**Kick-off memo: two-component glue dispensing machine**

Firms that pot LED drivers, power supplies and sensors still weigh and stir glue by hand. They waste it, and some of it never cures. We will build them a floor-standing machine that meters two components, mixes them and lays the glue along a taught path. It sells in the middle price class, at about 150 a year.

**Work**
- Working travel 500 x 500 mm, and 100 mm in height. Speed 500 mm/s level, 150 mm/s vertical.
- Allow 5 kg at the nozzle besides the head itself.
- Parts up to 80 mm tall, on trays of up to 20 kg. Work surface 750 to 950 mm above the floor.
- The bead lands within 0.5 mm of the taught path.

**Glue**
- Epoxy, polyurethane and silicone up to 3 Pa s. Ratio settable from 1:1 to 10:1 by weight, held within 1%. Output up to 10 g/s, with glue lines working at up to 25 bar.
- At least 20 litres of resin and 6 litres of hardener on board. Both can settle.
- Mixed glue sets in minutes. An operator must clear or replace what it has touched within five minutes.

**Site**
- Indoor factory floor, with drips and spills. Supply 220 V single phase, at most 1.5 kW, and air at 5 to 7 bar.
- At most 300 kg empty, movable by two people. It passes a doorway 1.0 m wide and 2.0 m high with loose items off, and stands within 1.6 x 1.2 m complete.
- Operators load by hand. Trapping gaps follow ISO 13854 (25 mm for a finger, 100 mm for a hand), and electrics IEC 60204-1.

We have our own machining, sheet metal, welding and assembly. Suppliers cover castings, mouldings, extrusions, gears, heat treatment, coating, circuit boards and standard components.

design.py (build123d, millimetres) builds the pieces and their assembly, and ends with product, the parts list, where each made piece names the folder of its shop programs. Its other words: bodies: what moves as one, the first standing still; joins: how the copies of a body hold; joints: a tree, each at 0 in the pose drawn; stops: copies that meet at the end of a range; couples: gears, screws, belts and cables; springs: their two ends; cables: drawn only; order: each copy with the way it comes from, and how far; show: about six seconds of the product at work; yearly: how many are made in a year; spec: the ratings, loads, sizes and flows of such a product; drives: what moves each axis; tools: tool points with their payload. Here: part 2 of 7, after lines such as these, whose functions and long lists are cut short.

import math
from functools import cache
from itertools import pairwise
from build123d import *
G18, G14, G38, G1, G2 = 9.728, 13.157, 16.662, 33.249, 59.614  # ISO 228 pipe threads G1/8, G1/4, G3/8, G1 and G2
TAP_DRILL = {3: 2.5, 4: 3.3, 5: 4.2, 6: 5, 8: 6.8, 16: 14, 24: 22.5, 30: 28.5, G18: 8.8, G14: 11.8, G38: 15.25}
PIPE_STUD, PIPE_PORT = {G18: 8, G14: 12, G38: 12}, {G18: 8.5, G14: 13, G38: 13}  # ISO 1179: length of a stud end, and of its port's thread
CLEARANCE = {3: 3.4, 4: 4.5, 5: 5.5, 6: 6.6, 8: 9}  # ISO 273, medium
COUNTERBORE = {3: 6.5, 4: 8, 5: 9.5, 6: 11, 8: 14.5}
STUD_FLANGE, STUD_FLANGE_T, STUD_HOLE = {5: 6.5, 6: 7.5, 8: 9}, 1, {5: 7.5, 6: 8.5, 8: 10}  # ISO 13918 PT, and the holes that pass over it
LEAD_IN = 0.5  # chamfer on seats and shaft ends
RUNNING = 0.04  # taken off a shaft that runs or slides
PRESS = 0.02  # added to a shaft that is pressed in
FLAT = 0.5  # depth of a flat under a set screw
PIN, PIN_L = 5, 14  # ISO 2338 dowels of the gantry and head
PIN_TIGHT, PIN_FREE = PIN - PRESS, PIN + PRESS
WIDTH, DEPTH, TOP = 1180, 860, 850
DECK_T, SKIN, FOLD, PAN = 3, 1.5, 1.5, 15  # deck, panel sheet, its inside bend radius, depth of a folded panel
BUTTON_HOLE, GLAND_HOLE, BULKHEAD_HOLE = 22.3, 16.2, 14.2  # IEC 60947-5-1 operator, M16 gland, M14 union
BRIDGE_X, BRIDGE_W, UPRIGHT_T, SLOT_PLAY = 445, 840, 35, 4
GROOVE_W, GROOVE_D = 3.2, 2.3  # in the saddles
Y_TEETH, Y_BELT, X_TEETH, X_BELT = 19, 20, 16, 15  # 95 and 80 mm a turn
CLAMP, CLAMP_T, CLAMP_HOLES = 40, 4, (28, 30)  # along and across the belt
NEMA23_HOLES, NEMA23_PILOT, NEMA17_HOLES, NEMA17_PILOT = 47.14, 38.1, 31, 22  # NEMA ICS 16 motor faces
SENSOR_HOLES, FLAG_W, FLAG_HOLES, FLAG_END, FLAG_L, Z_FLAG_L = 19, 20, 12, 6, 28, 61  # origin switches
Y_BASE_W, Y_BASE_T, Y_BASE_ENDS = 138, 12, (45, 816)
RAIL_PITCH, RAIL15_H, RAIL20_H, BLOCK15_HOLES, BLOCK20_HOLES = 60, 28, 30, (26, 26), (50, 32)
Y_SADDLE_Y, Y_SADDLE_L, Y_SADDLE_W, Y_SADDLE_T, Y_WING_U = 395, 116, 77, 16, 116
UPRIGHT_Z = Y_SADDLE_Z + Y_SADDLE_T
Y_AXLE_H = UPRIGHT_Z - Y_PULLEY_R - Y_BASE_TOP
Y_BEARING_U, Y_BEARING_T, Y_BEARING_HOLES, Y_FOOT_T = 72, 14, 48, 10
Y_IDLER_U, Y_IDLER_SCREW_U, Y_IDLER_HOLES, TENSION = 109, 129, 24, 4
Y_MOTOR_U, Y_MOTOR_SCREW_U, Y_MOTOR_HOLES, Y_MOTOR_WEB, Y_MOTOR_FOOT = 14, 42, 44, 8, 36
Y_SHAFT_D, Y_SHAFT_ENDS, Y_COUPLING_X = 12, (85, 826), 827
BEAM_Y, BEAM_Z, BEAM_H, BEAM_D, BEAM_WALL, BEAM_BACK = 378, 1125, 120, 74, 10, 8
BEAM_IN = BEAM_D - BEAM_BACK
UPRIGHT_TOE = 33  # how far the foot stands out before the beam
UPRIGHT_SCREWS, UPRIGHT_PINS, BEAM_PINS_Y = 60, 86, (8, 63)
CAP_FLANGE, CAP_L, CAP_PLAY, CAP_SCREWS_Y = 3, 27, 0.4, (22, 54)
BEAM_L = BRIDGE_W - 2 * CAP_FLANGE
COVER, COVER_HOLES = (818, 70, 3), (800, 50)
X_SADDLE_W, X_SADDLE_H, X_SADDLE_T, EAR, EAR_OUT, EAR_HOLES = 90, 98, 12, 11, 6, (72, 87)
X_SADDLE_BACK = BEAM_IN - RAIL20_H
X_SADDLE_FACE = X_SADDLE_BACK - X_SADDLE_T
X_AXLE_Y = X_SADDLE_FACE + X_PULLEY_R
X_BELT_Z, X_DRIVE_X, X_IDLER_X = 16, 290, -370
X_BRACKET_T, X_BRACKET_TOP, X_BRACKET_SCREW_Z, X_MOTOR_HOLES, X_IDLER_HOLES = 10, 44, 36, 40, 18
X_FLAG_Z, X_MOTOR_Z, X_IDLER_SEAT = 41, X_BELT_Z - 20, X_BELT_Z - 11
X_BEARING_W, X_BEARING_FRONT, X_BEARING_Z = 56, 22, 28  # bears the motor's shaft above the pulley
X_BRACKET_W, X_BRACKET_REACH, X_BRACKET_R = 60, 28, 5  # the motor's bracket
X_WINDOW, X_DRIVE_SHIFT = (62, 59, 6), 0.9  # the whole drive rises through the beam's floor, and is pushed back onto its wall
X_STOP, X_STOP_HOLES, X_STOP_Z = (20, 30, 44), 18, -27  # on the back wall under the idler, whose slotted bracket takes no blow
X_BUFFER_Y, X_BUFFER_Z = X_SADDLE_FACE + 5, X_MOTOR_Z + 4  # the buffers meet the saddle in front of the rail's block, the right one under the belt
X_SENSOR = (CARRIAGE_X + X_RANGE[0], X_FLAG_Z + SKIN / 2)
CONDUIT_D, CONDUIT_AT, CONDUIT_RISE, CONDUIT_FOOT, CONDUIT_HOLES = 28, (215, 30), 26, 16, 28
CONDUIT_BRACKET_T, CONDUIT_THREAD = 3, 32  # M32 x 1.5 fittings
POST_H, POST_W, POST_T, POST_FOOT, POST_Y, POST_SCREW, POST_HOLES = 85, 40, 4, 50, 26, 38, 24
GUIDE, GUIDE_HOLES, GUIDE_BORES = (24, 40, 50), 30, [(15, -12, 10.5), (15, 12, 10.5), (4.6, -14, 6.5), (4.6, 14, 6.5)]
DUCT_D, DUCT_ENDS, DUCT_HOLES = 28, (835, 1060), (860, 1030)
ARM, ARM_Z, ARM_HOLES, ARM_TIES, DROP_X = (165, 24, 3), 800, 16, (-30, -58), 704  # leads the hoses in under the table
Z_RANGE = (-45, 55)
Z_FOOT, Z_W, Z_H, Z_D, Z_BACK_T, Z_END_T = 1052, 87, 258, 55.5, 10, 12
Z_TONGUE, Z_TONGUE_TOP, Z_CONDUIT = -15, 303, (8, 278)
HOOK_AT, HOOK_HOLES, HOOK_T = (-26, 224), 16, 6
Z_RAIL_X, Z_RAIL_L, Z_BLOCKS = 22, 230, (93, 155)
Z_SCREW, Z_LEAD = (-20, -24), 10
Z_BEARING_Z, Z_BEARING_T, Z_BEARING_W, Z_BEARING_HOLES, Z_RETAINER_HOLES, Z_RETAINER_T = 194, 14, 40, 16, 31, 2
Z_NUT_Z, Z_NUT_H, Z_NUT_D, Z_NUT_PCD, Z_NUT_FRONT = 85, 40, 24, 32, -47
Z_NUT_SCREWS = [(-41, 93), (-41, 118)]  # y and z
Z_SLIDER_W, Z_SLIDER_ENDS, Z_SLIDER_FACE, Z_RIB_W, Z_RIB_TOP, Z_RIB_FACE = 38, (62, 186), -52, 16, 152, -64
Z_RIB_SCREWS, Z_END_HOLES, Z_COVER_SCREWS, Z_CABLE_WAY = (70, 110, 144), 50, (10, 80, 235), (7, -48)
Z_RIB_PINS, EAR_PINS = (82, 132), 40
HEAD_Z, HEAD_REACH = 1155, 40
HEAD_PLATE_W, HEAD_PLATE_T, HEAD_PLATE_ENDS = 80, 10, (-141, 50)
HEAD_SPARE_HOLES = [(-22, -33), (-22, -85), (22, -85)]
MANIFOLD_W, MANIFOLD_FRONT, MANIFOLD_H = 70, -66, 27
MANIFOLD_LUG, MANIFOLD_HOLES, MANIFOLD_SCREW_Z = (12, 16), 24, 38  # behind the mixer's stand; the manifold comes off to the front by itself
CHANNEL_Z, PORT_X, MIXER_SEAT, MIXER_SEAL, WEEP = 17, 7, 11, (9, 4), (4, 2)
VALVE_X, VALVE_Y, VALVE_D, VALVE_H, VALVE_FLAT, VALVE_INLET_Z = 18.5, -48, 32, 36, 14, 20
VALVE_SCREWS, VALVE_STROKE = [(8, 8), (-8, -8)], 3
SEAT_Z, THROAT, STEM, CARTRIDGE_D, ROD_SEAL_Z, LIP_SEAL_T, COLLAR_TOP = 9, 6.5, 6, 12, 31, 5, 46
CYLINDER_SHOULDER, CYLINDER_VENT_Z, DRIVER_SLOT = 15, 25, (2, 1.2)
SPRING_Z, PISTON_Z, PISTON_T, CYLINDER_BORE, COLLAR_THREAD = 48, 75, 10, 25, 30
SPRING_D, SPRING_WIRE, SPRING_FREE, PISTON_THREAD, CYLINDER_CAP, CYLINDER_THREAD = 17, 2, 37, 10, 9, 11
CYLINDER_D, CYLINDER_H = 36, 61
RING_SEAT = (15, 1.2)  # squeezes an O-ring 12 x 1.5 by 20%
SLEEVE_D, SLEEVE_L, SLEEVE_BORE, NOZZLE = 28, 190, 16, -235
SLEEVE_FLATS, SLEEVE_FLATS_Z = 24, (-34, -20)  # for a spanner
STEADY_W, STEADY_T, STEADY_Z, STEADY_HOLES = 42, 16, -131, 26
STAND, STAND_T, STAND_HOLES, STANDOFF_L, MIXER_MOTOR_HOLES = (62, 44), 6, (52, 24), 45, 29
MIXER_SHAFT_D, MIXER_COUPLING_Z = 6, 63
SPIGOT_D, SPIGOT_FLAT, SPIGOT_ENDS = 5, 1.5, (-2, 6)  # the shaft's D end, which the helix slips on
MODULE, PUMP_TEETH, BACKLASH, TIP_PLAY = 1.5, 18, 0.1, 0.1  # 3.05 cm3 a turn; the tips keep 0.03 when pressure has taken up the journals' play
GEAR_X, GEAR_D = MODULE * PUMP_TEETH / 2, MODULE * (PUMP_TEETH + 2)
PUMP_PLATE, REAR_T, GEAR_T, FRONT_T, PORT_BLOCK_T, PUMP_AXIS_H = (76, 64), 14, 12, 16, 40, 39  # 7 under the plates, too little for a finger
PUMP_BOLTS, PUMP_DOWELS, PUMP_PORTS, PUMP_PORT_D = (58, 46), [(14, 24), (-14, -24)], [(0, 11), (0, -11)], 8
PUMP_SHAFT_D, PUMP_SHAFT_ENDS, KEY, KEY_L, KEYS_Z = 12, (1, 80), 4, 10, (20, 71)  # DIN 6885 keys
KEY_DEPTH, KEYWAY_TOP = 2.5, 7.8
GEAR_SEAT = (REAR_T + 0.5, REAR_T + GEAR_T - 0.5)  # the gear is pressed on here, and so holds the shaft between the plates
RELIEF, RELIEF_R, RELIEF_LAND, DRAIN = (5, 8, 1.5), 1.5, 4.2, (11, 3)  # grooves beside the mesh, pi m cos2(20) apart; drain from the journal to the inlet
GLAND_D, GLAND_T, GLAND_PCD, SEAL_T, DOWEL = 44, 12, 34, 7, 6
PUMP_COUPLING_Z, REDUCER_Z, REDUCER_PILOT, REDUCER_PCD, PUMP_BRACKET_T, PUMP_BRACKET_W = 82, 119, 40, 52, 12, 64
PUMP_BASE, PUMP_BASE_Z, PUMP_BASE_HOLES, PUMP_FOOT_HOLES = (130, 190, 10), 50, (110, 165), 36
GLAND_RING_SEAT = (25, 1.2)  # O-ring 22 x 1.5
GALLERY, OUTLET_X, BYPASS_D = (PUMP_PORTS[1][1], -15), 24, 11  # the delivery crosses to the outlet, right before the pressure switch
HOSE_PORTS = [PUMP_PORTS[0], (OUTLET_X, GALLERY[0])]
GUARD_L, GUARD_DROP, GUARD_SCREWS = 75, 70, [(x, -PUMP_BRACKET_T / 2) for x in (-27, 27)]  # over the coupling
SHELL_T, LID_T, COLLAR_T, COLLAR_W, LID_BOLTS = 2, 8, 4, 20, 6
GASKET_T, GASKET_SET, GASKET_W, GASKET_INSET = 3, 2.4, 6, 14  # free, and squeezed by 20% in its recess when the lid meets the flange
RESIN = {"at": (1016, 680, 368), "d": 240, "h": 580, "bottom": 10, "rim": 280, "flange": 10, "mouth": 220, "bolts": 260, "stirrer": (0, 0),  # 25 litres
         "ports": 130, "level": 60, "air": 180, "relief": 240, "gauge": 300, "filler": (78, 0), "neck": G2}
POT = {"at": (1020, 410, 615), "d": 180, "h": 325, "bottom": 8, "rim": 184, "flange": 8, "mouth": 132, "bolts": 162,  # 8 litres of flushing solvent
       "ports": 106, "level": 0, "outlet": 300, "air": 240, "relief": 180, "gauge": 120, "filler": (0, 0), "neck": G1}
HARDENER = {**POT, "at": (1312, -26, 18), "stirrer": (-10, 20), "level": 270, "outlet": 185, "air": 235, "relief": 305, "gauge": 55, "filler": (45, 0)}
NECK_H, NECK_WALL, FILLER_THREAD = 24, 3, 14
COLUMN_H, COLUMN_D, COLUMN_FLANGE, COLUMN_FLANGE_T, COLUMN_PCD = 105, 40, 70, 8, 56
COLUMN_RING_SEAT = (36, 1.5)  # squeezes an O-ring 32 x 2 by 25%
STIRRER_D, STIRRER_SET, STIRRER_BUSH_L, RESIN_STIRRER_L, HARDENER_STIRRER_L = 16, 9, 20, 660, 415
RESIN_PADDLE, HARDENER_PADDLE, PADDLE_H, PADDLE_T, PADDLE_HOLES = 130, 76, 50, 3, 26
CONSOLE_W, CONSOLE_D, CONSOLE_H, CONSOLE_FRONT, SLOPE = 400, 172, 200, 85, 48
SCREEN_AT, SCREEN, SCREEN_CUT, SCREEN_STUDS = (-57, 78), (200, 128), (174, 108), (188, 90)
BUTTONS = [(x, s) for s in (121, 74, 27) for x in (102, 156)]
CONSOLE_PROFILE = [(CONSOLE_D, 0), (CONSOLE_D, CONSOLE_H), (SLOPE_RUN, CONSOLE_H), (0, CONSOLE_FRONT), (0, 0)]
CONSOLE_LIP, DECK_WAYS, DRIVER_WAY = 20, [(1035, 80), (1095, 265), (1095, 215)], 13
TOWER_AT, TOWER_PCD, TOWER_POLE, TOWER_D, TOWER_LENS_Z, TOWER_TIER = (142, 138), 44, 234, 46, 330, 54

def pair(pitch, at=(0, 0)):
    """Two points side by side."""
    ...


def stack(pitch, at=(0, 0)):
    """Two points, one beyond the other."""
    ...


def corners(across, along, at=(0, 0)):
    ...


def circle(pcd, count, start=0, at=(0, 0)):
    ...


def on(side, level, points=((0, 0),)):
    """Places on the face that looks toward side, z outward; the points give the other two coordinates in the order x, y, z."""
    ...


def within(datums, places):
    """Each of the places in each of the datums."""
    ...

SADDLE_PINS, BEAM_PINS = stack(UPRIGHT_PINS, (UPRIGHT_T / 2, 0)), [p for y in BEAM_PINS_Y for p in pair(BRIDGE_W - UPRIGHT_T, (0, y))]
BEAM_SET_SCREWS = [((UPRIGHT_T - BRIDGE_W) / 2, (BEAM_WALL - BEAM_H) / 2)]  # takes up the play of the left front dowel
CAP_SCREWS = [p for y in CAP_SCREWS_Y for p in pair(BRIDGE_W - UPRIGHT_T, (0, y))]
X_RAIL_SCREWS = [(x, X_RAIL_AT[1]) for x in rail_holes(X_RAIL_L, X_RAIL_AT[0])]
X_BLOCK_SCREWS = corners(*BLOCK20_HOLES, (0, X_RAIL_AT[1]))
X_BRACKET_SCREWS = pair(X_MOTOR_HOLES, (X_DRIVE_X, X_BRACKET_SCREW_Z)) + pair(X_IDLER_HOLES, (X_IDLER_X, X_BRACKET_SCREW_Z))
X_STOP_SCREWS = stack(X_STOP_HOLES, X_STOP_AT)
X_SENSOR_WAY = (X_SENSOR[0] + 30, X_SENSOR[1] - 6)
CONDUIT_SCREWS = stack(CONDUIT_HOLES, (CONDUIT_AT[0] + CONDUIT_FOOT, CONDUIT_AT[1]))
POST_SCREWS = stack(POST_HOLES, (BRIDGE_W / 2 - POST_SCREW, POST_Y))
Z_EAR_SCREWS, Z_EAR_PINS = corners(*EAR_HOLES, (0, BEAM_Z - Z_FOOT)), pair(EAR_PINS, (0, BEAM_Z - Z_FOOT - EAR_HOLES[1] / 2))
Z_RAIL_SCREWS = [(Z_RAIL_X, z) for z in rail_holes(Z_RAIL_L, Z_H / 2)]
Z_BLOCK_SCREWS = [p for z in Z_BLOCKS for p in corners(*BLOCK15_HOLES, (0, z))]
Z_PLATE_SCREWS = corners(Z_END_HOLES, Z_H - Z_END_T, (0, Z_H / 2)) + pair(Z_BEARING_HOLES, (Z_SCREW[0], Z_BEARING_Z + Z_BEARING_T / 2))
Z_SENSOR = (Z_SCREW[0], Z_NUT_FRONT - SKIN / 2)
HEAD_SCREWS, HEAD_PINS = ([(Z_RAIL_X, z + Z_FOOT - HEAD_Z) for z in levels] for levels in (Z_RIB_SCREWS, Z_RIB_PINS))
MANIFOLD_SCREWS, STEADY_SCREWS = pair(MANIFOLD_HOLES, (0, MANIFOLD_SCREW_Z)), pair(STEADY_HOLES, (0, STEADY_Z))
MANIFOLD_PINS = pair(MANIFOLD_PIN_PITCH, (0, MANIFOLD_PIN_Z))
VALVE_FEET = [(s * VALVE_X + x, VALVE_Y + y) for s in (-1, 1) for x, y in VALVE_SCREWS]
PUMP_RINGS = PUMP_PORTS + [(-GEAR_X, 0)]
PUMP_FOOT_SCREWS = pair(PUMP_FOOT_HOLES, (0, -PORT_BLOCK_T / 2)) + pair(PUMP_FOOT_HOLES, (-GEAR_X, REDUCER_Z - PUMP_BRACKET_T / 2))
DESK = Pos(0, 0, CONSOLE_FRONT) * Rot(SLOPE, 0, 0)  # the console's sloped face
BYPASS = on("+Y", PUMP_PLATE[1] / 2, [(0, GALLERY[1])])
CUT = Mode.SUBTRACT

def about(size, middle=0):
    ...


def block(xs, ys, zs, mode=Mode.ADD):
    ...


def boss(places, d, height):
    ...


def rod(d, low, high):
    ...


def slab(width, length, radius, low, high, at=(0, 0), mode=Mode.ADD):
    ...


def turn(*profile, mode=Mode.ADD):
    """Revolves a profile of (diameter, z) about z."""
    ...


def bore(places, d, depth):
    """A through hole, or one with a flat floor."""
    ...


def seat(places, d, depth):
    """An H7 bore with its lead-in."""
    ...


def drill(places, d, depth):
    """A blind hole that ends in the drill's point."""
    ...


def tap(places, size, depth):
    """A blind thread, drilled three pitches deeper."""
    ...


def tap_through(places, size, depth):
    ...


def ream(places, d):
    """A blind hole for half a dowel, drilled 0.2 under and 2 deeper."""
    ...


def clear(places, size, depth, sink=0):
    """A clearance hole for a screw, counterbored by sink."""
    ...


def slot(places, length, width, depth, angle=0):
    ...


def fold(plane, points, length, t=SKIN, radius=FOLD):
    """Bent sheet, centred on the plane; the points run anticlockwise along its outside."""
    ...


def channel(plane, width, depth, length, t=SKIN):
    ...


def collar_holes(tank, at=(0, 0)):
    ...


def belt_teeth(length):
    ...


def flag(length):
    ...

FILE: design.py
@cache
def make_z_flag():
    return flag(Z_FLAG_L)


@cache
def make_y_bearing_block():
    with BuildPart() as part:
        block((-Y_BEARING_T, 0), about(Y_BEARING_HOLES + 14), (0, Y_FOOT_T))
        block((-Y_BEARING_T, 0), about(36), (0, Y_AXLE_H + 18))
        axle = on("+X", 0, [(0, Y_AXLE_H)])
        bore(axle, 22, Y_BEARING_T)
        seat(axle, 28 - PRESS, 8)  # bearing 6001
        clear(on("+Z", Y_FOOT_T, stack(Y_BEARING_HOLES, (-Y_BEARING_T / 2, 0))), 5, Y_FOOT_T)
    return part.part


@cache
def make_y_idler_block():
    with BuildPart() as part:
        block((0, Y_BASE_W - Y_IDLER_U), about(44), (0, Y_FOOT_T))
        block((0, 12), about(44), (0, Y_AXLE_H + 10))
        tap_through(on("-X", 0, [(0, Y_AXLE_H)]), 6, 12)
        slot(on("+Z", Y_FOOT_T, stack(Y_IDLER_HOLES, (Y_IDLER_SCREW_U - Y_IDLER_U, 0))), CLEARANCE[5] + 2 * TENSION, CLEARANCE[5], Y_FOOT_T, 90)
    return part.part


@cache
def make_y_motor_bracket():
    with BuildPart() as part:
        block((-Y_MOTOR_FOOT, 0), about(60), (0, Y_FOOT_T))
        block((-Y_MOTOR_WEB, 0), about(60), (0, Y_AXLE_H + 30))
        seat(on("+X", 0, [(0, Y_AXLE_H)]), NEMA23_PILOT + 0.1, Y_MOTOR_WEB)
        holes = on("+X", 0, corners(NEMA23_HOLES, NEMA23_HOLES, (0, Y_AXLE_H)))
        tap(holes[:2], 4, 9)
        tap_through(holes[2:], 4, Y_MOTOR_WEB)
        clear(on("+Z", Y_FOOT_T, stack(Y_MOTOR_HOLES, (Y_MOTOR_U - Y_MOTOR_SCREW_U, 0))), 5, Y_FOOT_T)
    return part.part


@cache
def make_cross_shaft():
    with BuildPart() as part:
        start, end = Y_SHAFT_ENDS
        boss(on("+X", 0), Y_SHAFT_D, end - start)  # ground bar, h6
        block(about(11, Y_COUPLING_X - 9 - start), about(Y_SHAFT_D), (Y_SHAFT_D / 2 - FLAT, Y_SHAFT_D), CUT)  # flat for the coupling's set screw
    return part.part


# ---- Bridge and X axis
@cache
def make_upright():
    with BuildPart() as part:
        toe, front, back, top = BEAM_Y - UPRIGHT_TOE - Y_SADDLE_Y, BEAM_Y - Y_SADDLE_Y, BEAM_Y + BEAM_D - Y_SADDLE_Y, BEAM_Z - BEAM_H / 2 - UPRIGHT_Z
        with BuildSketch(Plane.YZ):
            Polygon((toe, 0), (back, 0), (back, top), (front, top), (toe, TOP - UPRIGHT_Z), align=None)
        extrude(amount=UPRIGHT_T / 2, both=True)
        tap(on("-Z", 0, stack(UPRIGHT_SCREWS)), 8, 18)
        tap(on("+Z", top, [(0, front + y) for y in CAP_SCREWS_Y]), 8, 25)
        ream(on("-Z", 0, stack(UPRIGHT_PINS)) + on("+Z", top, [(0, front + y) for y in BEAM_PINS_Y]), PIN_TIGHT)
        tap(on("+Y", back, [(0, z - UPRIGHT_Z) for z in DUCT_HOLES] + pair(ARM_HOLES, (0, ARM_Z - UPRIGHT_Z))), 4, 9)
    return part.part


@cache
def make_beam():
    with BuildPart() as part:
        with BuildSketch(Plane.YZ):
            Rectangle(BEAM_D, BEAM_H, align=(Align.MIN, Align.CENTER))
            Rectangle(BEAM_IN, BEAM_H - 2 * BEAM_WALL, align=(Align.MIN, Align.CENTER), mode=CUT)
        extrude(amount=BEAM_L / 2, both=True)
        tap_through(on("+Y", BEAM_D, X_RAIL_SCREWS + X_BRACKET_SCREWS + X_STOP_SCREWS), 5, BEAM_BACK)
        tap_through(on("+Y", BEAM_D, pair(SENSOR_HOLES, X_SENSOR)), 3, BEAM_BACK)
        bore(on("+Y", BEAM_D, [X_SENSOR_WAY]), 7, BEAM_BACK)
        bore(on("+Z", BEAM_H / 2, CAP_SCREWS), COUNTERBORE[8], BEAM_WALL)  # way for the key
        tap_through(on("+Z", BEAM_H / 2, CONDUIT_SCREWS + POST_SCREWS), 4, BEAM_WALL)
        clear(on("-Z", -BEAM_H / 2, CAP_SCREWS), 8, BEAM_WALL)
        bore(on("-Z", -BEAM_H / 2, BEAM_PINS), PIN_FREE, BEAM_WALL)
        tap_through(on("-Y", 0, BEAM_SET_SCREWS), 4, BEAM_PINS_Y[0])
        slab(*X_WINDOW, -BEAM_H / 2, BEAM_WALL - BEAM_H / 2, at=(X_DRIVE_X, X_AXLE_Y), mode=CUT)  # the X motor hangs through
    return part.part


@cache
def make_end_cap():
    with BuildPart() as part:
        inner = BEAM_H / 2 - BEAM_WALL - CAP_PLAY
        block((0, CAP_FLANGE), (0, BEAM_D), about(BEAM_H - 2 * CAP_PLAY))
        block((0, CAP_L), (0, BEAM_IN - 0.5), (-inner, inner))
        clear(on("+Z", inner, [(UPRIGHT_T / 2, y) for y in CAP_SCREWS_Y]), 8, 2 * inner)
        tap(on("-Y", 0, stack(COVER_HOLES[1], ((BRIDGE_W - COVER_HOLES[0]) / 2, 0))), 4, 9)
    return part.part


@cache
def make_beam_cover():
    with BuildPart() as part:
        slab(*COVER[:2], 3, 0, COVER[2])
        clear(on("+Z", COVER[2], corners(*COVER_HOLES)), 4, COVER[2])
    return part.part


@cache
def make_x_saddle():
    with BuildPart() as part:
        block(about(X_SADDLE_W), (-EAR_OUT, X_SADDLE_BACK), about(X_SADDLE_H))
        block(about(X_SADDLE_W), (-EAR_OUT, X_SADDLE_FACE), about(X_SADDLE_H - 2 * EAR), CUT)  # the cover passes between the ears
        block(about(FLAG_W + 4), (-EAR_OUT, X_SADDLE_BACK), (X_FLAG_Z, X_SADDLE_H), CUT)  # seat of the flag
        tap(on("-Y", -EAR_OUT, corners(*EAR_HOLES)), 5, 12)
        ream(on("-Y", -EAR_OUT, pair(EAR_PINS, (0, -EAR_HOLES[1] / 2))), PIN_TIGHT)
        clear(on("-Y", X_SADDLE_FACE, X_BLOCK_SCREWS), 5, X_SADDLE_T, sink=5)
        slot(on("-Y", X_SADDLE_FACE, [(x, X_BELT_Z) for x in belt_teeth(X_SADDLE_W)]), X_BELT + GROOVE_W, GROOVE_W, GROOVE_D, 90)
        tap_through(on("-Y", X_SADDLE_FACE, corners(*CLAMP_HOLES, (0, X_BELT_Z))), 4, X_SADDLE_T)
        tap(on("+Z", X_FLAG_Z, pair(FLAG_HOLES, (0, X_SADDLE_FACE + FLAG_END))), 3, 6)
    return part.part


def beam_bracket(width, front, shelf):
    """An angle on the beam's back wall: a shelf under a pulley, and a web."""
    block(about(width), (front, BEAM_IN), (shelf - X_BRACKET_T, shelf))
    block(about(width), (BEAM_IN - X_BRACKET_T, BEAM_IN), (shelf, X_BRACKET_TOP))


@cache
def make_x_motor_bracket():
    with BuildPart() as part:
        beam_bracket(X_BRACKET_W, X_AXLE_Y - X_BRACKET_REACH, X_MOTOR_Z + X_BRACKET_T)
        fillet([edge for edge in part.edges().filter_by(Axis.Z) if edge.bounding_box().min.Z < X_MOTOR_Z + 1], X_BRACKET_R)  # the corners pass the beam's window
        seat(on("-Z", X_MOTOR_Z, [(0, X_AXLE_Y)]), NEMA23_PILOT + 0.1, X_BRACKET_T)
        holes = on("-Z", X_MOTOR_Z, corners(NEMA23_HOLES, NEMA23_HOLES, (0, X_AXLE_Y)))
        tap_through(holes[:2], 4, X_BRACKET_T)
        tap(holes[2:], 4, 9)
        clear(on("+Y", BEAM_IN, pair(X_MOTOR_HOLES, (0, X_BRACKET_SCREW_Z))), 5, X_BRACKET_T)
        tap_through(on("-X", -X_BRACKET_W / 2, [(X_BUFFER_Y, X_BUFFER_Z)]), 4, X_BRACKET_W / 2)  # for the buffer; it runs out in the pilot's bore
    return part.part


@cache
def make_x_bearing_block():
    with BuildPart() as part:
        back, axle = BEAM_IN - X_BRACKET_T, on("-Z", X_BEARING_Z, [(0, X_AXLE_Y)])
        block(about(X_BEARING_W), (X_BEARING_FRONT, back), (X_BEARING_Z, X_BRACKET_TOP))
        bore(axle, 18, X_BRACKET_TOP - X_BEARING_Z)
        seat(axle, 22 - PRESS, 7)  # bearing 608
        clear(on("+Y", back, pair(X_MOTOR_HOLES, (0, X_BRACKET_SCREW_Z))), 5, back - X_BEARING_FRONT)
    return part.part


@cache
def make_x_idler_bracket():
    with BuildPart() as part:
        beam_bracket(36, X_AXLE_Y - 14, X_IDLER_SEAT)
        tap_through(on("+Z", X_IDLER_SEAT, [(0, X_AXLE_Y)]), 6, X_BRACKET_T)
        slot(on("+Y", BEAM_IN, pair(X_IDLER_HOLES, (0, X_BRACKET_SCREW_Z))), CLEARANCE[5] + 2 * TENSION, CLEARANCE[5], X_BRACKET_T)
    return part.part


@cache
def make_x_stop():
    with BuildPart() as part:
        t, width, height = X_STOP
        block(about(t), about(width), (0, height))
        clear(on("+Z", height, stack(X_STOP_HOLES)), 5, height)
        tap_through(on("+X", t / 2, [(0, BEAM_IN - X_BUFFER_Y)]), 4, t)
    return part.part


@cache
def make_conduit_bracket():
    with BuildPart() as part:
        fold(Plane.XZ, [(0, CONDUIT_RISE + 23), (0, 0), (CONDUIT_FOOT + 8, 0)], 46, CONDUIT_BRACKET_T, CONDUIT_BRACKET_T)
        bore(on("-X", 0, [(0, CONDUIT_RISE)]), CONDUIT_THREAD + 0.4, CONDUIT_BRACKET_T)
        clear(on("-Z", 0, stack(CONDUIT_HOLES, (CONDUIT_FOOT, 0))), 4, CONDUIT_BRACKET_T)
    return part.part


@cache
def make_hose_post():
    with BuildPart() as part:
        fold(Plane.XZ, [(-POST_FOOT, 0), (0, 0), (0, POST_H)], POST_W, POST_T, POST_T)
        clear(on("-Z", 0, stack(POST_HOLES, (-POST_SCREW, 0))), 4, POST_T)
        tap_through(on("+X", 0, stack(GUIDE_HOLES, (0, POST_H - GUIDE[2] / 2))), 4, POST_T)
    return part.part


@cache
def make_hose_guide():
    with BuildPart() as part:
        slab(*GUIDE[:2], 3, *about(GUIDE[2]), at=(GUIDE[0] / 2, 0))
        for x, y, d in GUIDE_BORES:
            bore(on("+Z", GUIDE[2] / 2, [(x, y)]), d, GUIDE[2])
        clear(on("+X", GUIDE[0], stack(GUIDE_HOLES)), 4, GUIDE[0], sink=8)
    return part.part


@cache
def make_hose_duct():
    with BuildPart() as part:
        channel(Plane.XY, UPRIGHT_T, DUCT_D, DUCT_ENDS[1] - DUCT_ENDS[0])
        clear(on("-Y", 0, [(0, z - sum(DUCT_ENDS) / 2) for z in DUCT_HOLES]), 4, SKIN)
    return part.part


@cache
def make_hose_arm():
    with BuildPart() as part:
        length, height, t = ARM
        slab(length, height, 3, -t, 0, at=((UPRIGHT_T - length) / 2, 0))
        clear(on("+Z", 0, pair(ARM_HOLES)), 4, t)
    return part.part


# ---- Z axis
@cache
def make_z_back_plate():
    with BuildPart() as part:
        with BuildSketch(Plane.XZ) as outline:
            Polygon((-Z_W / 2, 0), (Z_W / 2, 0), (Z_W / 2, Z_TONGUE_TOP), (Z_TONGUE, Z_TONGUE_TOP), (Z_TONGUE, Z_H), (-Z_W / 2, Z_H), align=None)
            fillet(outline.vertices().filter_by(lambda v: v.Y > Z_H - 1 and v.X > Z_TONGUE - 1), 8)
        extrude(amount=-Z_BACK_T)
        clear(on("-Y", 0, Z_EAR_SCREWS), 5, Z_BACK_T, sink=5.5)
        bore(on("-Y", 0, Z_EAR_PINS), PIN_FREE, Z_BACK_T)
        tap_through(on("-Y", 0, Z_RAIL_SCREWS + pair(HOOK_HOLES, HOOK_AT) + stack(CONDUIT_HOLES, (Z_CONDUIT[0] + CONDUIT_FOOT, Z_CONDUIT[1]))), 4, Z_BACK_T)
        clear(on("+Y", Z_BACK_T, Z_PLATE_SCREWS), 4, Z_BACK_T, sink=4.5)
        for side in "+-":
            tap(on(side + "X", float(side + "0.5") * Z_W, [(Z_BACK_T / 2, z) for z in Z_COVER_SCREWS]), 3, 6)
    return part.part


@cache
def make_hose_hook():
    with BuildPart() as part:
        with BuildSketch() as outline:  # takes the hoses while a valve is off for cleaning
            Polygon((16.5, -8.5), (16.5, 8.5), (-14, 8.5), (-20, 5), (-64, -4), (-64, -24), (-46, -24), (-46, -17), (-57, -17), (-57, -9), (-18, -3), (-15, -8.5), align=None)
            fillet(outline.vertices().filter_by(lambda v: v.X < -40), 2.5)
        extrude(amount=-HOOK_T)
        clear(on("+Z", 0, pair(HOOK_HOLES)), 4, HOOK_T)
    return part.part


def z_end_plate():
    with BuildSketch() as outline:
        Rectangle(Z_W, Z_D - 0.5, align=(Align.CENTER, Align.MAX))
        fillet(outline.vertices().group_by(Axis.Y)[0], 3)
    extrude(outline.sketch, Z_END_T)
    tap(on("+Y", 0, pair(Z_END_HOLES, (0, Z_END_T / 2))), 4, 8)


@cache
def make_z_foot_plate():
    with BuildPart() as part:
        z_end_plate()
        bore(on("+Z", Z_END_T, [Z_SCREW]), 13, Z_END_T)
        seat(on("+Z", Z_END_T, [Z_SCREW]), 16 - PRESS / 2, 5)  # bearing 688; the screw's journal floats in its inner ring
    return part.part


@cache
def make_z_motor_plate():
    with BuildPart() as part:
        z_end_plate()
        seat(on("+Z", Z_END_T, [Z_SCREW]), NEMA17_PILOT + 0.1, Z_END_T)
        clear(on("-Z", 0, corners(NEMA17_HOLES, NEMA17_HOLES, Z_SCREW)), 3, Z_END_T, sink=3.5)
        tap(on("-Z", 0, pair(SENSOR_HOLES, Z_SENSOR)), 3, 6.5)
        bore(on("+Z", Z_END_T, [Z_CABLE_WAY]), 7, Z_END_T)
    return part.part


@cache
def make_z_bearing_block():
    with BuildPart() as part:
        top = Z_BEARING_T - 0.3  # the outer rings stand proud, so that the retainer clamps them
        block(about(Z_BEARING_W), (-16, -Z_SCREW[1]), (0, top))
        bore(on("+Z", top), 18, top)
        seat(on("+Z", top), 22, top - 2)  # two bearings 6900
        tap(on("+Z", top, pair(Z_RETAINER_HOLES)), 3, 7.5)
        tap(on("+Y", -Z_SCREW[1], pair(Z_BEARING_HOLES, (0, Z_BEARING_T / 2))), 4, 8)
    return part.part


@cache
def make_z_retainer():
    with BuildPart() as part:
        slab(Z_BEARING_W, 30, 3, 0, Z_RETAINER_T)
        bore(on("-Z", 0), 19.5, Z_RETAINER_T)
        clear(on("-Z", 0, pair(Z_RETAINER_HOLES)), 3, Z_RETAINER_T)
    return part.part


@cache
def make_z_slider():
    with BuildPart() as part:
        block(about(Z_SLIDER_W), (Z_SLIDER_FACE, -RAIL15_H), Z_SLIDER_ENDS)
        block(about(Z_RIB_W), (Z_RIB_FACE, Z_SLIDER_FACE), (Z_SLIDER_ENDS[0], Z_RIB_TOP))
        clear(on("-Y", Z_SLIDER_FACE, Z_BLOCK_SCREWS), 4, -RAIL15_H - Z_SLIDER_FACE, sink=8.5)
        tap(on("-Y", Z_RIB_FACE, [(0, z) for z in Z_RIB_SCREWS]), 5, 10)
        ream(on("-Y", Z_RIB_FACE, [(0, z) for z in Z_RIB_PINS]), PIN_TIGHT)
        clear(on("+X", Z_SLIDER_W / 2, Z_NUT_SCREWS), 4, Z_SLIDER_W, sink=4.5)
    return part.part


@cache
def make_z_nut_block():
    with BuildPart() as part:
        side = Z_RAIL_X - Z_SLIDER_W / 2 - Z_SCREW[0]
        block((-20, side), (Z_NUT_FRONT - Z_SCREW[1], 18), (0, Z_NUT_H))
        seat(on("-Z", 0), Z_NUT_D, Z_NUT_H)
        tap(on("-Z", 0, circle(Z_NUT_PCD, 4, 45)), 4, 8)
        tap(on("+X", side, [(y - Z_SCREW[1], z - Z_NUT_Z) for y, z in Z_NUT_SCREWS]), 4, 8)
        tap(on("-Y", Z_NUT_FRONT - Z_SCREW[1], pair(FLAG_HOLES, (0, Z_NUT_H - FLAG_END))), 3, 6)
    return part.part


@cache
def make_z_cover():
    with BuildPart() as part:
        channel(Plane.XY.offset(Z_H / 2), Z_W + 2 * SKIN, SKIN + Z_D + Z_BACK_T, Z_H)
        low, high = Z_SLIDER_ENDS[0] + Z_RANGE[0] - 4, Z_RIB_TOP + Z_RANGE[1] + 4
        block(about(Z_RIB_W + 4, Z_RAIL_X), (0, SKIN), (low, high), CUT)
        clear(on("+X", Z_W / 2 + SKIN, [(SKIN + Z_D + Z_BACK_T / 2, z) for z in Z_COVER_SCREWS]), 3, Z_W + 2 * SKIN)
    return part.part


# ---- Mixing head
@cache
def make_head_plate():
    with BuildPart() as part:
        block(about(HEAD_PLATE_W), (0, HEAD_PLATE_T), HEAD_PLATE_ENDS)
        clear(on("-Y", 0, HEAD_SCREWS), 5, HEAD_PLATE_T, sink=5.5)
        tap_through(on("-Y", 0, HEAD_SPARE_HOLES + MANIFOLD_SCREWS), 5, HEAD_PLATE_T)
        clear(on("+Y", HEAD_PLATE_T, STEADY_SCREWS), 5, HEAD_PLATE_T, sink=5.5)
        bore(on("-Y", 0, HEAD_PINS), PIN_FREE, HEAD_PLATE_T)
        bore(on("-Y", 0, MANIFOLD_PINS), PIN_TIGHT, HEAD_PLATE_T)
        tap(on("-X", -HEAD_PLATE_W / 2, [(HEAD_PLATE_T / 2, STEADY_Z)]), 5, 10)  # for a drip cup or a sensor
    return part.part


@cache
def make_manifold():
    with BuildPart() as part:
        block(about(MANIFOLD_W), (MANIFOLD_FRONT, HEAD_REACH), (0, MANIFOLD_H))
        block(about(MANIFOLD_W), (HEAD_REACH - MANIFOLD_LUG[0], HEAD_REACH), (MANIFOLD_H, MANIFOLD_H + MANIFOLD_LUG[1]))
        bore(on("-Z", 0), TAP_DRILL[24], MIXER_SEAT)
        bore(on("-Z", 0), 24, MIXER_SEAT - 3)  # M24 x 1.5 for the sleeve
        bore(on("+Z", MANIFOLD_H), MIXER_SHAFT_D + 0.5, MANIFOLD_H)
        seat(on("-Z", MIXER_SEAT), *MIXER_SEAL)  # the seal lies flush with the mixer's mouth, and the bore behind it stays dry
        block(about(MANIFOLD_W), about(WEEP[0]), (MANIFOLD_H - WEEP[1], MANIFOLD_H), CUT)  # a leak runs out here, short of the bush
        for side, s in (("-X", -1), ("+X", 1)):  # each stream has its own drillings, right down to the mixer's mouth
            drill(on("+Z", MANIFOLD_H, [(s * VALVE_X, VALVE_Y)]), 3.8, MANIFOLD_H - CHANNEL_Z)
            mouths = on("-Y", MANIFOLD_FRONT, [(s * VALVE_X, CHANNEL_Z)]), on(side, s * MANIFOLD_W / 2, [(0, CHANNEL_Z)])
            drill(mouths[0], TAP_DRILL[8], 3 - MANIFOLD_FRONT)
            drill(mouths[1], TAP_DRILL[5], MANIFOLD_W / 2 - PORT_X + 0.5)
            bore(mouths[0], 8, 11)
            drill(on("-Z", MIXER_SEAT, [(s * PORT_X, 0)]), 2.8, CHANNEL_Z - MIXER_SEAT)
            tap(mouths[1], G18, PIPE_PORT[G18])  # a flushing valve sweeps the 136 mm3 next to the mouth; the suck-back draws 84
        clear(on("-Z", 0, VALVE_FEET), 4, MANIFOLD_H, sink=8)
        tap(on("+Z", MANIFOLD_H, corners(*STAND_HOLES)), 4, 8)
        clear(on("+Y", HEAD_REACH, MANIFOLD_SCREWS), 5, MANIFOLD_LUG[0])
        drill(on("+Y", HEAD_REACH, MANIFOLD_PINS), PIN_FREE, PIN_L / 2 + 2)
    return part.part


@cache
def make_valve_body():
    with BuildPart() as part:
        ring_d, ring_h = RING_SEAT
        thread, relief = COLLAR_THREAD, COLLAR_THREAD - 2.2
        turn((ring_d, 0), (VALVE_D - 1, 0), (VALVE_D, 0.5), (VALVE_D, VALVE_H), (relief, VALVE_H), (relief, VALVE_H + 3), (thread, VALVE_H + 3), (thread, COLLAR_TOP - 1), (thread - 2, COLLAR_TOP),
             (CARTRIDGE_D + 2 * LEAD_IN, COLLAR_TOP), (CARTRIDGE_D, COLLAR_TOP - LEAD_IN), (CARTRIDGE_D, ROD_SEAL_Z), (THROAT, ROD_SEAL_Z),
             (THROAT, SEAT_Z), (11, SEAT_Z), (11, ring_h), (ring_d, ring_h))
        block((VALVE_FLAT, VALVE_D), about(VALVE_D), about(20, VALVE_INLET_Z), CUT)
        inlet = on("+X", VALVE_FLAT, [(0, VALVE_INLET_Z)])
        tap(inlet, G18, PIPE_PORT[G18])  # its core opens into the throat
        tap(on("-Z", 0, VALVE_SCREWS), 4, 8)
    return part.part


@cache
def make_valve_rod():
    with BuildPart() as part:
        stem, top = STEM - RUNNING, SPRING_Z + VALVE_STROKE  # the head closes upward, which sucks the drip back
        turn((0, SEAT_Z - 4), (9, SEAT_Z - 4), (9, SEAT_Z - (9 - THROAT) / 2), (4, SEAT_Z + (THROAT - 4) / 2), (4, 26), (stem, 27), (stem, top - LEAD_IN), (stem - 1, top),
             (3, top), (3, top + 1.6), (4, top + 1.6), (4, top + 7.5), (3, top + 8), (0, top + 8))
        block(about(10), about(DRIVER_SLOT[0]), about(2 * DRIVER_SLOT[1], SEAT_Z - 4), CUT)
    return part.part


@cache
def make_valve_cartridge():
    with BuildPart() as part:
        d, rim, cup = CARTRIDGE_D - RUNNING, TAP_DRILL[COLLAR_THREAD] - 0.2, SPRING_D + 1
        foot, top = ROD_SEAL_Z + LIP_SEAL_T, VALVE_H + CYLINDER_SHOULDER - 0.2  # it backs the rod's seal, and the cylinder's shoulder backs its rim
        turn((STEM, foot), (d - 1, foot), (d, foot + LEAD_IN), (d, COLLAR_TOP), (rim, COLLAR_TOP), (rim, top), (cup, top), (cup, SPRING_Z), (STEM, SPRING_Z))
    return part.part


@cache
def make_valve_spring():
    with BuildPart() as part:
        rod(SPRING_D, 0, PISTON_Z - SPRING_Z)  # 8.3 N/mm: 83 N shut and 108 N open; the coils are drawn as their envelope
        bore(on("-Z", 0), SPRING_D - 2 * SPRING_WIRE, PISTON_Z - SPRING_Z)
    return part.part


@cache
def make_valve_piston():
    with BuildPart() as part:
        d, foot, top = CYLINDER_BORE - 0.1, SPRING_Z + VALVE_STROKE, PISTON_Z + PISTON_T
        low, high = about(2.65, PISTON_Z + PISTON_T / 2)  # the groove squeezes an O-ring 21 x 2 by 18%
        root = CYLINDER_BORE - 3.3
        turn((0, foot), (10, foot), (11, foot + LEAD_IN), (11, PISTON_Z), (d, PISTON_Z), (d, low), (root, low), (root, high), (d, high), (d, top - LEAD_IN), (d - 1, top), (0, top))
        tap(on("-Z", foot), 4, PISTON_THREAD)
        block(about(CYLINDER_BORE), about(DRIVER_SLOT[0]), about(2 * DRIVER_SLOT[1], top), CUT)
    return part.part


@cache
def make_valve_cylinder():
    with BuildPart() as part:
        thread, core = COLLAR_THREAD, TAP_DRILL[COLLAR_THREAD]
        turn((thread, 0), (CYLINDER_D - 1, 0), (CYLINDER_D, 0.5), (CYLINDER_D, CYLINDER_H - 1.5), (CYLINDER_D - 3, CYLINDER_H), (5, CYLINDER_H), (5, CYLINDER_H - CYLINDER_CAP),
             (CYLINDER_BORE, CYLINDER_H - CYLINDER_CAP), (CYLINDER_BORE, CYLINDER_SHOULDER + 1.5), (CYLINDER_BORE + 1, CYLINDER_SHOULDER), (core, CYLINDER_SHOULDER), (core, CYLINDER_THREAD), (thread, CYLINDER_THREAD))
        bore(on("-X", -CYLINDER_D / 2, [(0, CYLINDER_VENT_Z)]), 2, CYLINDER_D / 2)  # vents the spring's room
    return part.part


@cache
def make_mixer_sleeve():
    with BuildPart() as part:
        top = MIXER_SEAT - 2  # it presses the tube's flange into the manifold
        turn((SLEEVE_BORE, -SLEEVE_L), (SLEEVE_D - 6, -SLEEVE_L), (SLEEVE_D, 3 - SLEEVE_L), (SLEEVE_D, -4), (21.8, -4), (21.8, -1), (24, -1), (24, top - 3), (22, top - 2), (22, top), (SLEEVE_BORE, top))
        for s in (-1, 1):
            block((s * SLEEVE_FLATS / 2, s * SLEEVE_D), about(SLEEVE_D), SLEEVE_FLATS_Z, CUT)
    return part.part


@cache
def make_steady():
    with BuildPart() as part:
        block(about(STEADY_W), (-SLEEVE_D / 2, HEAD_REACH), about(STEADY_T))
        slot(on("+Z", STEADY_T / 2, [(0, -SLEEVE_D / 2)]), 2 * SLEEVE_D + 0.3, SLEEVE_D + 0.3, STEADY_T, 90)  # open in front, for changing the mixer
        tap_through(on("+X", STEADY_W / 2), 5, STEADY_W / 2)
        tap(on("+Y", HEAD_REACH, pair(STEADY_HOLES)), 5, 10)
    return part.part


@cache
def make_mixer_gland_plate():
    with BuildPart() as part:
        slab(*STAND, 4, 0, STAND_T)
        seat(on("+Z", STAND_T), 10, STAND_T)  # bush
        clear(on("+Z", STAND_T, corners(*STAND_HOLES)), 4, STAND_T)
    return part.part


@cache
def make_mixer_motor_plate():
    with BuildPart() as part:
        slab(*STAND, 4, 0, STAND_T)
        seat(on("+Z", STAND_T), 17.6, STAND_T)  # pilot of the 775 motor
        clear(on("+Z", STAND_T, corners(*STAND_HOLES) + pair(MIXER_MOTOR_HOLES)), 4, STAND_T)
    return part.part


@cache
def make_mixer_shaft():
    with BuildPart() as part:
        d, top = MIXER_SHAFT_D - RUNNING, MIXER_COUPLING_Z - 1
        low, high = SPIGOT_ENDS
        turn((0, low), (SPIGOT_D - 1, low), (SPIGOT_D, low + LEAD_IN), (SPIGOT_D, high), (d, high + 1.5), (d, top - LEAD_IN), (d - 1, top), (0, top))
        block((SPIGOT_FLAT, d), about(d), (low, high - 0.5), CUT)
        block((MIXER_SHAFT_D / 2 - FLAT, d), about(d), (top - 10, top), CUT)
    return part.part


# ---- Metering pumps
def pump_plate(t, dowel=DOWEL):
    slab(*PUMP_PLATE, 3, 0, t)
    clear(on("+Z", t, corners(*PUMP_BOLTS)), 6, t)
    bore(on("+Z", t, PUMP_DOWELS), dowel, t)

def pump_reliefs(face):
    """Grooves that empty the pocket between the meshing teeth, and keep the shaft's end and its seal at inlet pressure."""
    width, length, depth = RELIEF
    with BuildSketch(Plane.XY.offset(face)) as grooves:
        with Locations(*stack(RELIEF_LAND + length)):
            RectangleRounded(width, length, RELIEF_R)
        with Locations((-DRAIN[0] / 2, (RELIEF_LAND + DRAIN[1]) / 2)):
            SlotCenterToCenter(*DRAIN)
    extrude(grooves.sketch, depth, both=True, mode=CUT)


@cache
def make_pump_rear_plate():
    with BuildPart() as part:
        pump_plate(REAR_T, DOWEL - PRESS)
        seat(on("+Z", REAR_T, pair(2 * GEAR_X)), PUMP_SHAFT_D, REAR_T)
        bore(on("+Z", REAR_T, PUMP_PORTS), PUMP_PORT_D, REAR_T)
        pump_reliefs(REAR_T)
    return part.part


@cache
def make_pump_centre_plate():
    with BuildPart() as part:
        pump_plate(GEAR_T)
        bore(on("+Z", GEAR_T, pair(2 * GEAR_X)), GEAR_D, GEAR_T)
        slot(on("+Z", GEAR_T), 2 * PUMP_PORTS[0][1] + PUMP_PORT_D, PUMP_PORT_D, GEAR_T, 90)
    return part.part


@cache
def make_pump_front_plate():
    with BuildPart() as part:
        pump_plate(FRONT_T)
        seat(on("-Z", 0, [(-GEAR_X, 0)]), PUMP_SHAFT_D, FRONT_T)
        pump_reliefs(0)
        tap(on("+Z", FRONT_T, circle(GLAND_PCD, 3, 60, (-GEAR_X, 0))), 4, 9)
    return part.part


def pump_gear():
    """Involute teeth of 20 degrees, the first centred on +x."""
    pitch_r, tip_r, root_r, pressure = GEAR_X, (GEAR_D - TIP_PLAY) / 2, GEAR_X - 1.25 * MODULE, math.radians(20)
    base_r = pitch_r * math.cos(pressure)
    involute = lambda a: math.tan(a) - a
    half = lambda r: (math.pi * MODULE / 2 - BACKLASH) / (2 * pitch_r) + involute(pressure) - involute(math.acos(min(base_r / r, 1)))
    at = lambda r, a: (r * math.cos(a), r * math.sin(a))
    radii, step = [base_r + (tip_r - base_r) * k / 4 for k in range(5)], math.tau / PUMP_TEETH
    with BuildSketch(Plane.XY.offset(RUNNING / 2)) as teeth:
        with BuildLine():
            for a in (k * step for k in range(PUMP_TEETH)):
                for s in (-1, 1):
                    Line(at(root_r, a + s * half(base_r)), at(base_r, a + s * half(base_r)))
                    Spline(*[at(r, a + s * half(r)) for r in radii])
                ThreePointArc(at(tip_r, a - half(tip_r)), at(tip_r, a), at(tip_r, a + half(tip_r)))
                ThreePointArc(at(root_r, a + half(base_r)), at(root_r, a + step / 2), at(root_r, a + step - half(base_r)))
        make_face()
        Circle(PUMP_SHAFT_D / 2, mode=CUT)
    extrude(teeth.sketch, GEAR_T - RUNNING, dir=(0, 0, 1))


@cache
def make_drive_gear():
    with BuildPart() as part:
        pump_gear()
        block((0, KEYWAY_TOP), about(KEY), (0, GEAR_T), CUT)  # keyways have the 0.16 corner radius of DIN 6885, drawn sharp
    return part.part


@cache
def make_idler_gear():
    with BuildPart() as part:
        pump_gear()
    return part.part


@cache
def make_pump_shaft():
    with BuildPart() as part:
        rod(PUMP_SHAFT_D - RUNNING, *PUMP_SHAFT_ENDS)
        chamfer(part.edges().filter_by(GeomType.CIRCLE), LEAD_IN)
        rod(PUMP_SHAFT_D + PRESS, *GEAR_SEAT)
        slot(on("+X", PUMP_SHAFT_D / 2 + 1, [(0, z) for z in KEYS_Z]), KEY_L, KEY, KEY_DEPTH + 1, 90)
    return part.part


@cache
def make_idler_pin():
    with BuildPart() as part:
        tight, free, top = PUMP_SHAFT_D + PRESS, PUMP_SHAFT_D - RUNNING, REAR_T + GEAR_T - 0.2
        turn((0, 0), (tight - 1, 0), (tight, LEAD_IN), (tight, REAR_T - 1), (free, REAR_T - 1), (free, top - LEAD_IN), (free - 1, top), (0, top))
    return part.part


@cache
def make_pump_gland():
    with BuildPart() as part:
        ring_d, ring_h = GLAND_RING_SEAT
        turn((ring_d, 0), (GLAND_D, 0), (GLAND_D, GLAND_T - 1), (GLAND_D - 2, GLAND_T), (13, GLAND_T), (13, ring_h + SEAL_T), (22, ring_h + SEAL_T),
             (22, ring_h + LEAD_IN), (23, ring_h), (ring_d, ring_h))  # seal 12 x 22 x 7
        clear(on("+Z", GLAND_T, circle(GLAND_PCD, 3, 60)), 4, GLAND_T)
    return part.part


@cache
def make_port_block():
    with BuildPart() as part:
        block(about(PUMP_PLATE[0]), (-PUMP_AXIS_H, PUMP_PLATE[1] / 2), (-PORT_BLOCK_T, 0))
        (inlet, outlet), gallery = ([at] for at in on("-Z", -PORT_BLOCK_T, HOSE_PORTS)), on("+X", PUMP_PLATE[0] / 2, [GALLERY])
        drill(on("+Z", 0, PUMP_PORTS), PUMP_PORT_D, -GALLERY[1])
        bore(on("+Z", 0, PUMP_RINGS), *RING_SEAT)
        for port, size, core in ((inlet, G14, 19), (outlet, G14, 17), (gallery, G18, PUMP_PLATE[0] / 2 + 1), (BYPASS, G38, 25.5)):
            drill(port, TAP_DRILL[size], core)
            bore(port, size, PIPE_PORT[size])
        drill(outlet, PUMP_PORT_D, PORT_BLOCK_T + GALLERY[1])
        drill(BYPASS, BYPASS_D, 40)  # the bypass valve's nose stands on the delivery, and it spills into the inlet
        tap(on("+Z", 0, corners(*PUMP_BOLTS)), 6, 15)
        tap(on("-Y", -PUMP_AXIS_H, PUMP_FOOT_SCREWS[:2]), 6, 12)
    return part.part


@cache
def make_reducer_bracket():
    with BuildPart() as part:
        block(about(PUMP_BRACKET_W), (-PUMP_AXIS_H, PUMP_BRACKET_W / 2), (-PUMP_BRACKET_T, 0))
        seat(on("+Z", 0), REDUCER_PILOT, PUMP_BRACKET_T)
        clear(on("+Z", 0, circle(REDUCER_PCD, 4, 45)), 5, PUMP_BRACKET_T)
        tap(on("-Y", -PUMP_AXIS_H, pair(PUMP_FOOT_HOLES, (0, -PUMP_BRACKET_T / 2))), 6, 12)
        tap(on("+Y", PUMP_BRACKET_W / 2, GUARD_SCREWS), 4, 8)
    return part.part


@cache
def make_coupling_guard():
    with BuildPart() as part:
        roof = PUMP_BRACKET_W / 2 + SKIN
        channel(Plane((0, roof, -GUARD_L / 2), x_dir=(-1, 0, 0), z_dir=(0, 0, 1)), PUMP_BRACKET_W + 2 * (FOLD + SKIN), GUARD_DROP, GUARD_L)
        clear(on("+Y", roof, GUARD_SCREWS), 4, SKIN)
    return part.part


@cache
def make_pump_base():
    with BuildPart() as part:
        width, length, t = PUMP_BASE
        slab(width, length, 5, 0, t)
        bore(on("+Z", t, corners(*PUMP_BASE_HOLES)), STUD_HOLE[6], t)
        clear(on("-Z", 0, [(x, PUMP_BASE_Z - z) for x, z in PUMP_FOOT_SCREWS]), 6, t, sink=6.5)
    return part.part


# ---- Tanks
def shell(tank):
    with BuildPart() as part:
        rod(tank["d"], 0, tank["h"])
        bore(on("-Z", 0), tank["d"] - 2 * SHELL_T, tank["h"])
    return part.part


def tank_flange(tank):
    """The lid's studs are welded on, so that no hole passes the gasket by."""
    with BuildPart() as part:
        rod(tank["rim"], 0, tank["flange"])
        bore(on("-Z", 0), tank["mouth"], tank["flange"])
        bore(on("+Z", tank["flange"]), tank["bolts"] - GASKET_INSET, GASKET_SET)
    return part.part


def tank_gasket(tank):
    """The wall of the flange's recess backs it against the pressure."""
    outside = tank["bolts"] - GASKET_INSET - 0.5
    with BuildPart() as part:
        rod(outside, 0, GASKET_T)
        bore(on("-Z", 0), outside - 2 * GASKET_W, GASKET_T)
    return part.part


def tank_collar(tank):
    with BuildPart() as part:
        rod(tank["d"] + 2 * COLLAR_W, 0, COLLAR_T)
        bore(on("+Z", COLLAR_T), tank["d"] + 0.4, COLLAR_T)  # the shell is rolled from a laser-cut strip, whose girth holds its diameter to 0.2
        clear(on("+Z", COLLAR_T, collar_holes(tank)), 5, COLLAR_T)
    return part.part


def tank_lid(tank):
    with BuildPart() as part:
        rod(tank["rim"], -LID_T, 0)
        bore(on("+Z", 0, circle(tank["bolts"], LID_BOLTS, 30)), STUD_HOLE[8], LID_T)
        bore(on("+Z", 0, [tank["filler"]]), round(tank["neck"] - 2 * NECK_WALL), LID_T)
        tap_through(on("+Z", 0, [circle(tank["ports"], 1, tank[use])[0] for use in ("level", "air", "relief", "gauge", "outlet") if use in tank]), G14, LID_T)
        if "stirrer" in tank:
            bore(on("+Z", 0, [tank["stirrer"]]), STIRRER_D + 2, LID_T)
    return part.part


@cache
def make_resin_shell():
    return shell(RESIN)


@cache
def make_pot_shell():
    return shell(POT)


@cache
def make_resin_bottom():
    with BuildPart() as part:
        rod(RESIN["d"], -RESIN["bottom"], 0)
        tap_through(on("+Z", 0), G14, RESIN["bottom"])
    return part.part


@cache
def make_pot_bottom():
    with BuildPart() as part:
        rod(POT["d"], -POT["bottom"], 0)
    return part.part


@cache
def make_resin_flange():
    return tank_flange(RESIN)


@cache
def make_pot_flange():
    return tank_flange(POT)


@cache
def make_resin_gasket():
    return tank_gasket(RESIN)


@cache
def make_pot_gasket():
    return tank_gasket(POT)


@cache
def make_resin_collar():
    return tank_collar(RESIN)


@cache
def make_pot_collar():
    return tank_collar(POT)


@cache
def make_resin_lid():
    return tank_lid(RESIN)


@cache
def make_hardener_lid():
    return tank_lid(HARDENER)


@cache
def make_solvent_lid():
    return tank_lid(POT)


@cache
def make_stirrer_column():
    with BuildPart() as part:
        ring_d, ring_h = COLUMN_RING_SEAT
        low, high, seal, bush = COLUMN_FLANGE_T, COLUMN_H - COLUMN_FLANGE_T, ring_h + SEAL_T, ring_h + SEAL_T + STIRRER_BUSH_L
        turn((ring_d, 0), (COLUMN_FLANGE, 0), (COLUMN_FLANGE, low), (COLUMN_D, low), (COLUMN_D, high), (COLUMN_FLANGE, high), (COLUMN_FLANGE, COLUMN_H),
             (26, COLUMN_H), (25, COLUMN_H - LEAD_IN), (25, COLUMN_H - 3), (18, COLUMN_H - 3), (18, bush), (20, bush), (20, seal), (30, seal),
             (30, ring_h + LEAD_IN), (31, ring_h), (ring_d, ring_h))  # motor pilot, bush, seal, O-ring
        clear(on("+Z", COLUMN_H, circle(COLUMN_PCD, 4)), 5, COLUMN_FLANGE_T)
        bore(on("-Z", 0, circle(COLUMN_PCD, 4, 45)), STUD_HOLE[5], COLUMN_FLANGE_T)
    return part.part


def stirrer_shaft(length):
    with BuildPart() as part:
        rod(STIRRER_D, -length, 0)  # ground bar, h9
        drill(on("+Z", 0), 8, 20)
        tap_through(on("+X", STIRRER_D / 2, [(0, -STIRRER_SET)]), 4, STIRRER_D / 2)
        tap_through(on("+X", STIRRER_D / 2, stack(PADDLE_HOLES, (0, PADDLE_H / 2 - length))), 5, STIRRER_D)
    return part.part


@cache
def make_resin_stirrer():
    return stirrer_shaft(RESIN_STIRRER_L)


@cache
def make_hardener_stirrer():
    return stirrer_shaft(HARDENER_STIRRER_L)


def paddle(width):
    with BuildPart() as part:
        slab(width, PADDLE_H, 8, 0, PADDLE_T)
        clear(on("+Z", PADDLE_T, stack(PADDLE_HOLES)), 5, PADDLE_T)
    return part.part


@cache
def make_resin_paddle():
    return paddle(RESIN_PADDLE)


@cache
def make_hardener_paddle():
    return paddle(HARDENER_PADDLE)


# ---- Console and electrics
@cache
def make_console_hood():
    with BuildPart() as part:
        fold(Plane.YZ, [(CONSOLE_D, CONSOLE_H - CONSOLE_LIP), *CONSOLE_PROFILE[1:]], CONSOLE_W)
        with BuildSketch(Plane(DESK)), Locations(SCREEN_AT):
            Rectangle(*SCREEN_CUT)
        extrude(amount=-SKIN, mode=CUT)
        clear(within(DESK, on("+Z", 0, corners(*SCREEN_STUDS, SCREEN_AT))), 4, SKIN)
        bore(within(DESK, on("+Z", 0, BUTTONS)), BUTTON_HOLE, SKIN)
        bore(on("+Z", CONSOLE_H, [TOWER_AT]), 14, SKIN)  # wider than the plastic base's bore, which keeps the cable off this edge
        clear(on("+Z", CONSOLE_H, circle(TOWER_PCD, 4, 45, TOWER_AT)), 4, SKIN)
    return part.part
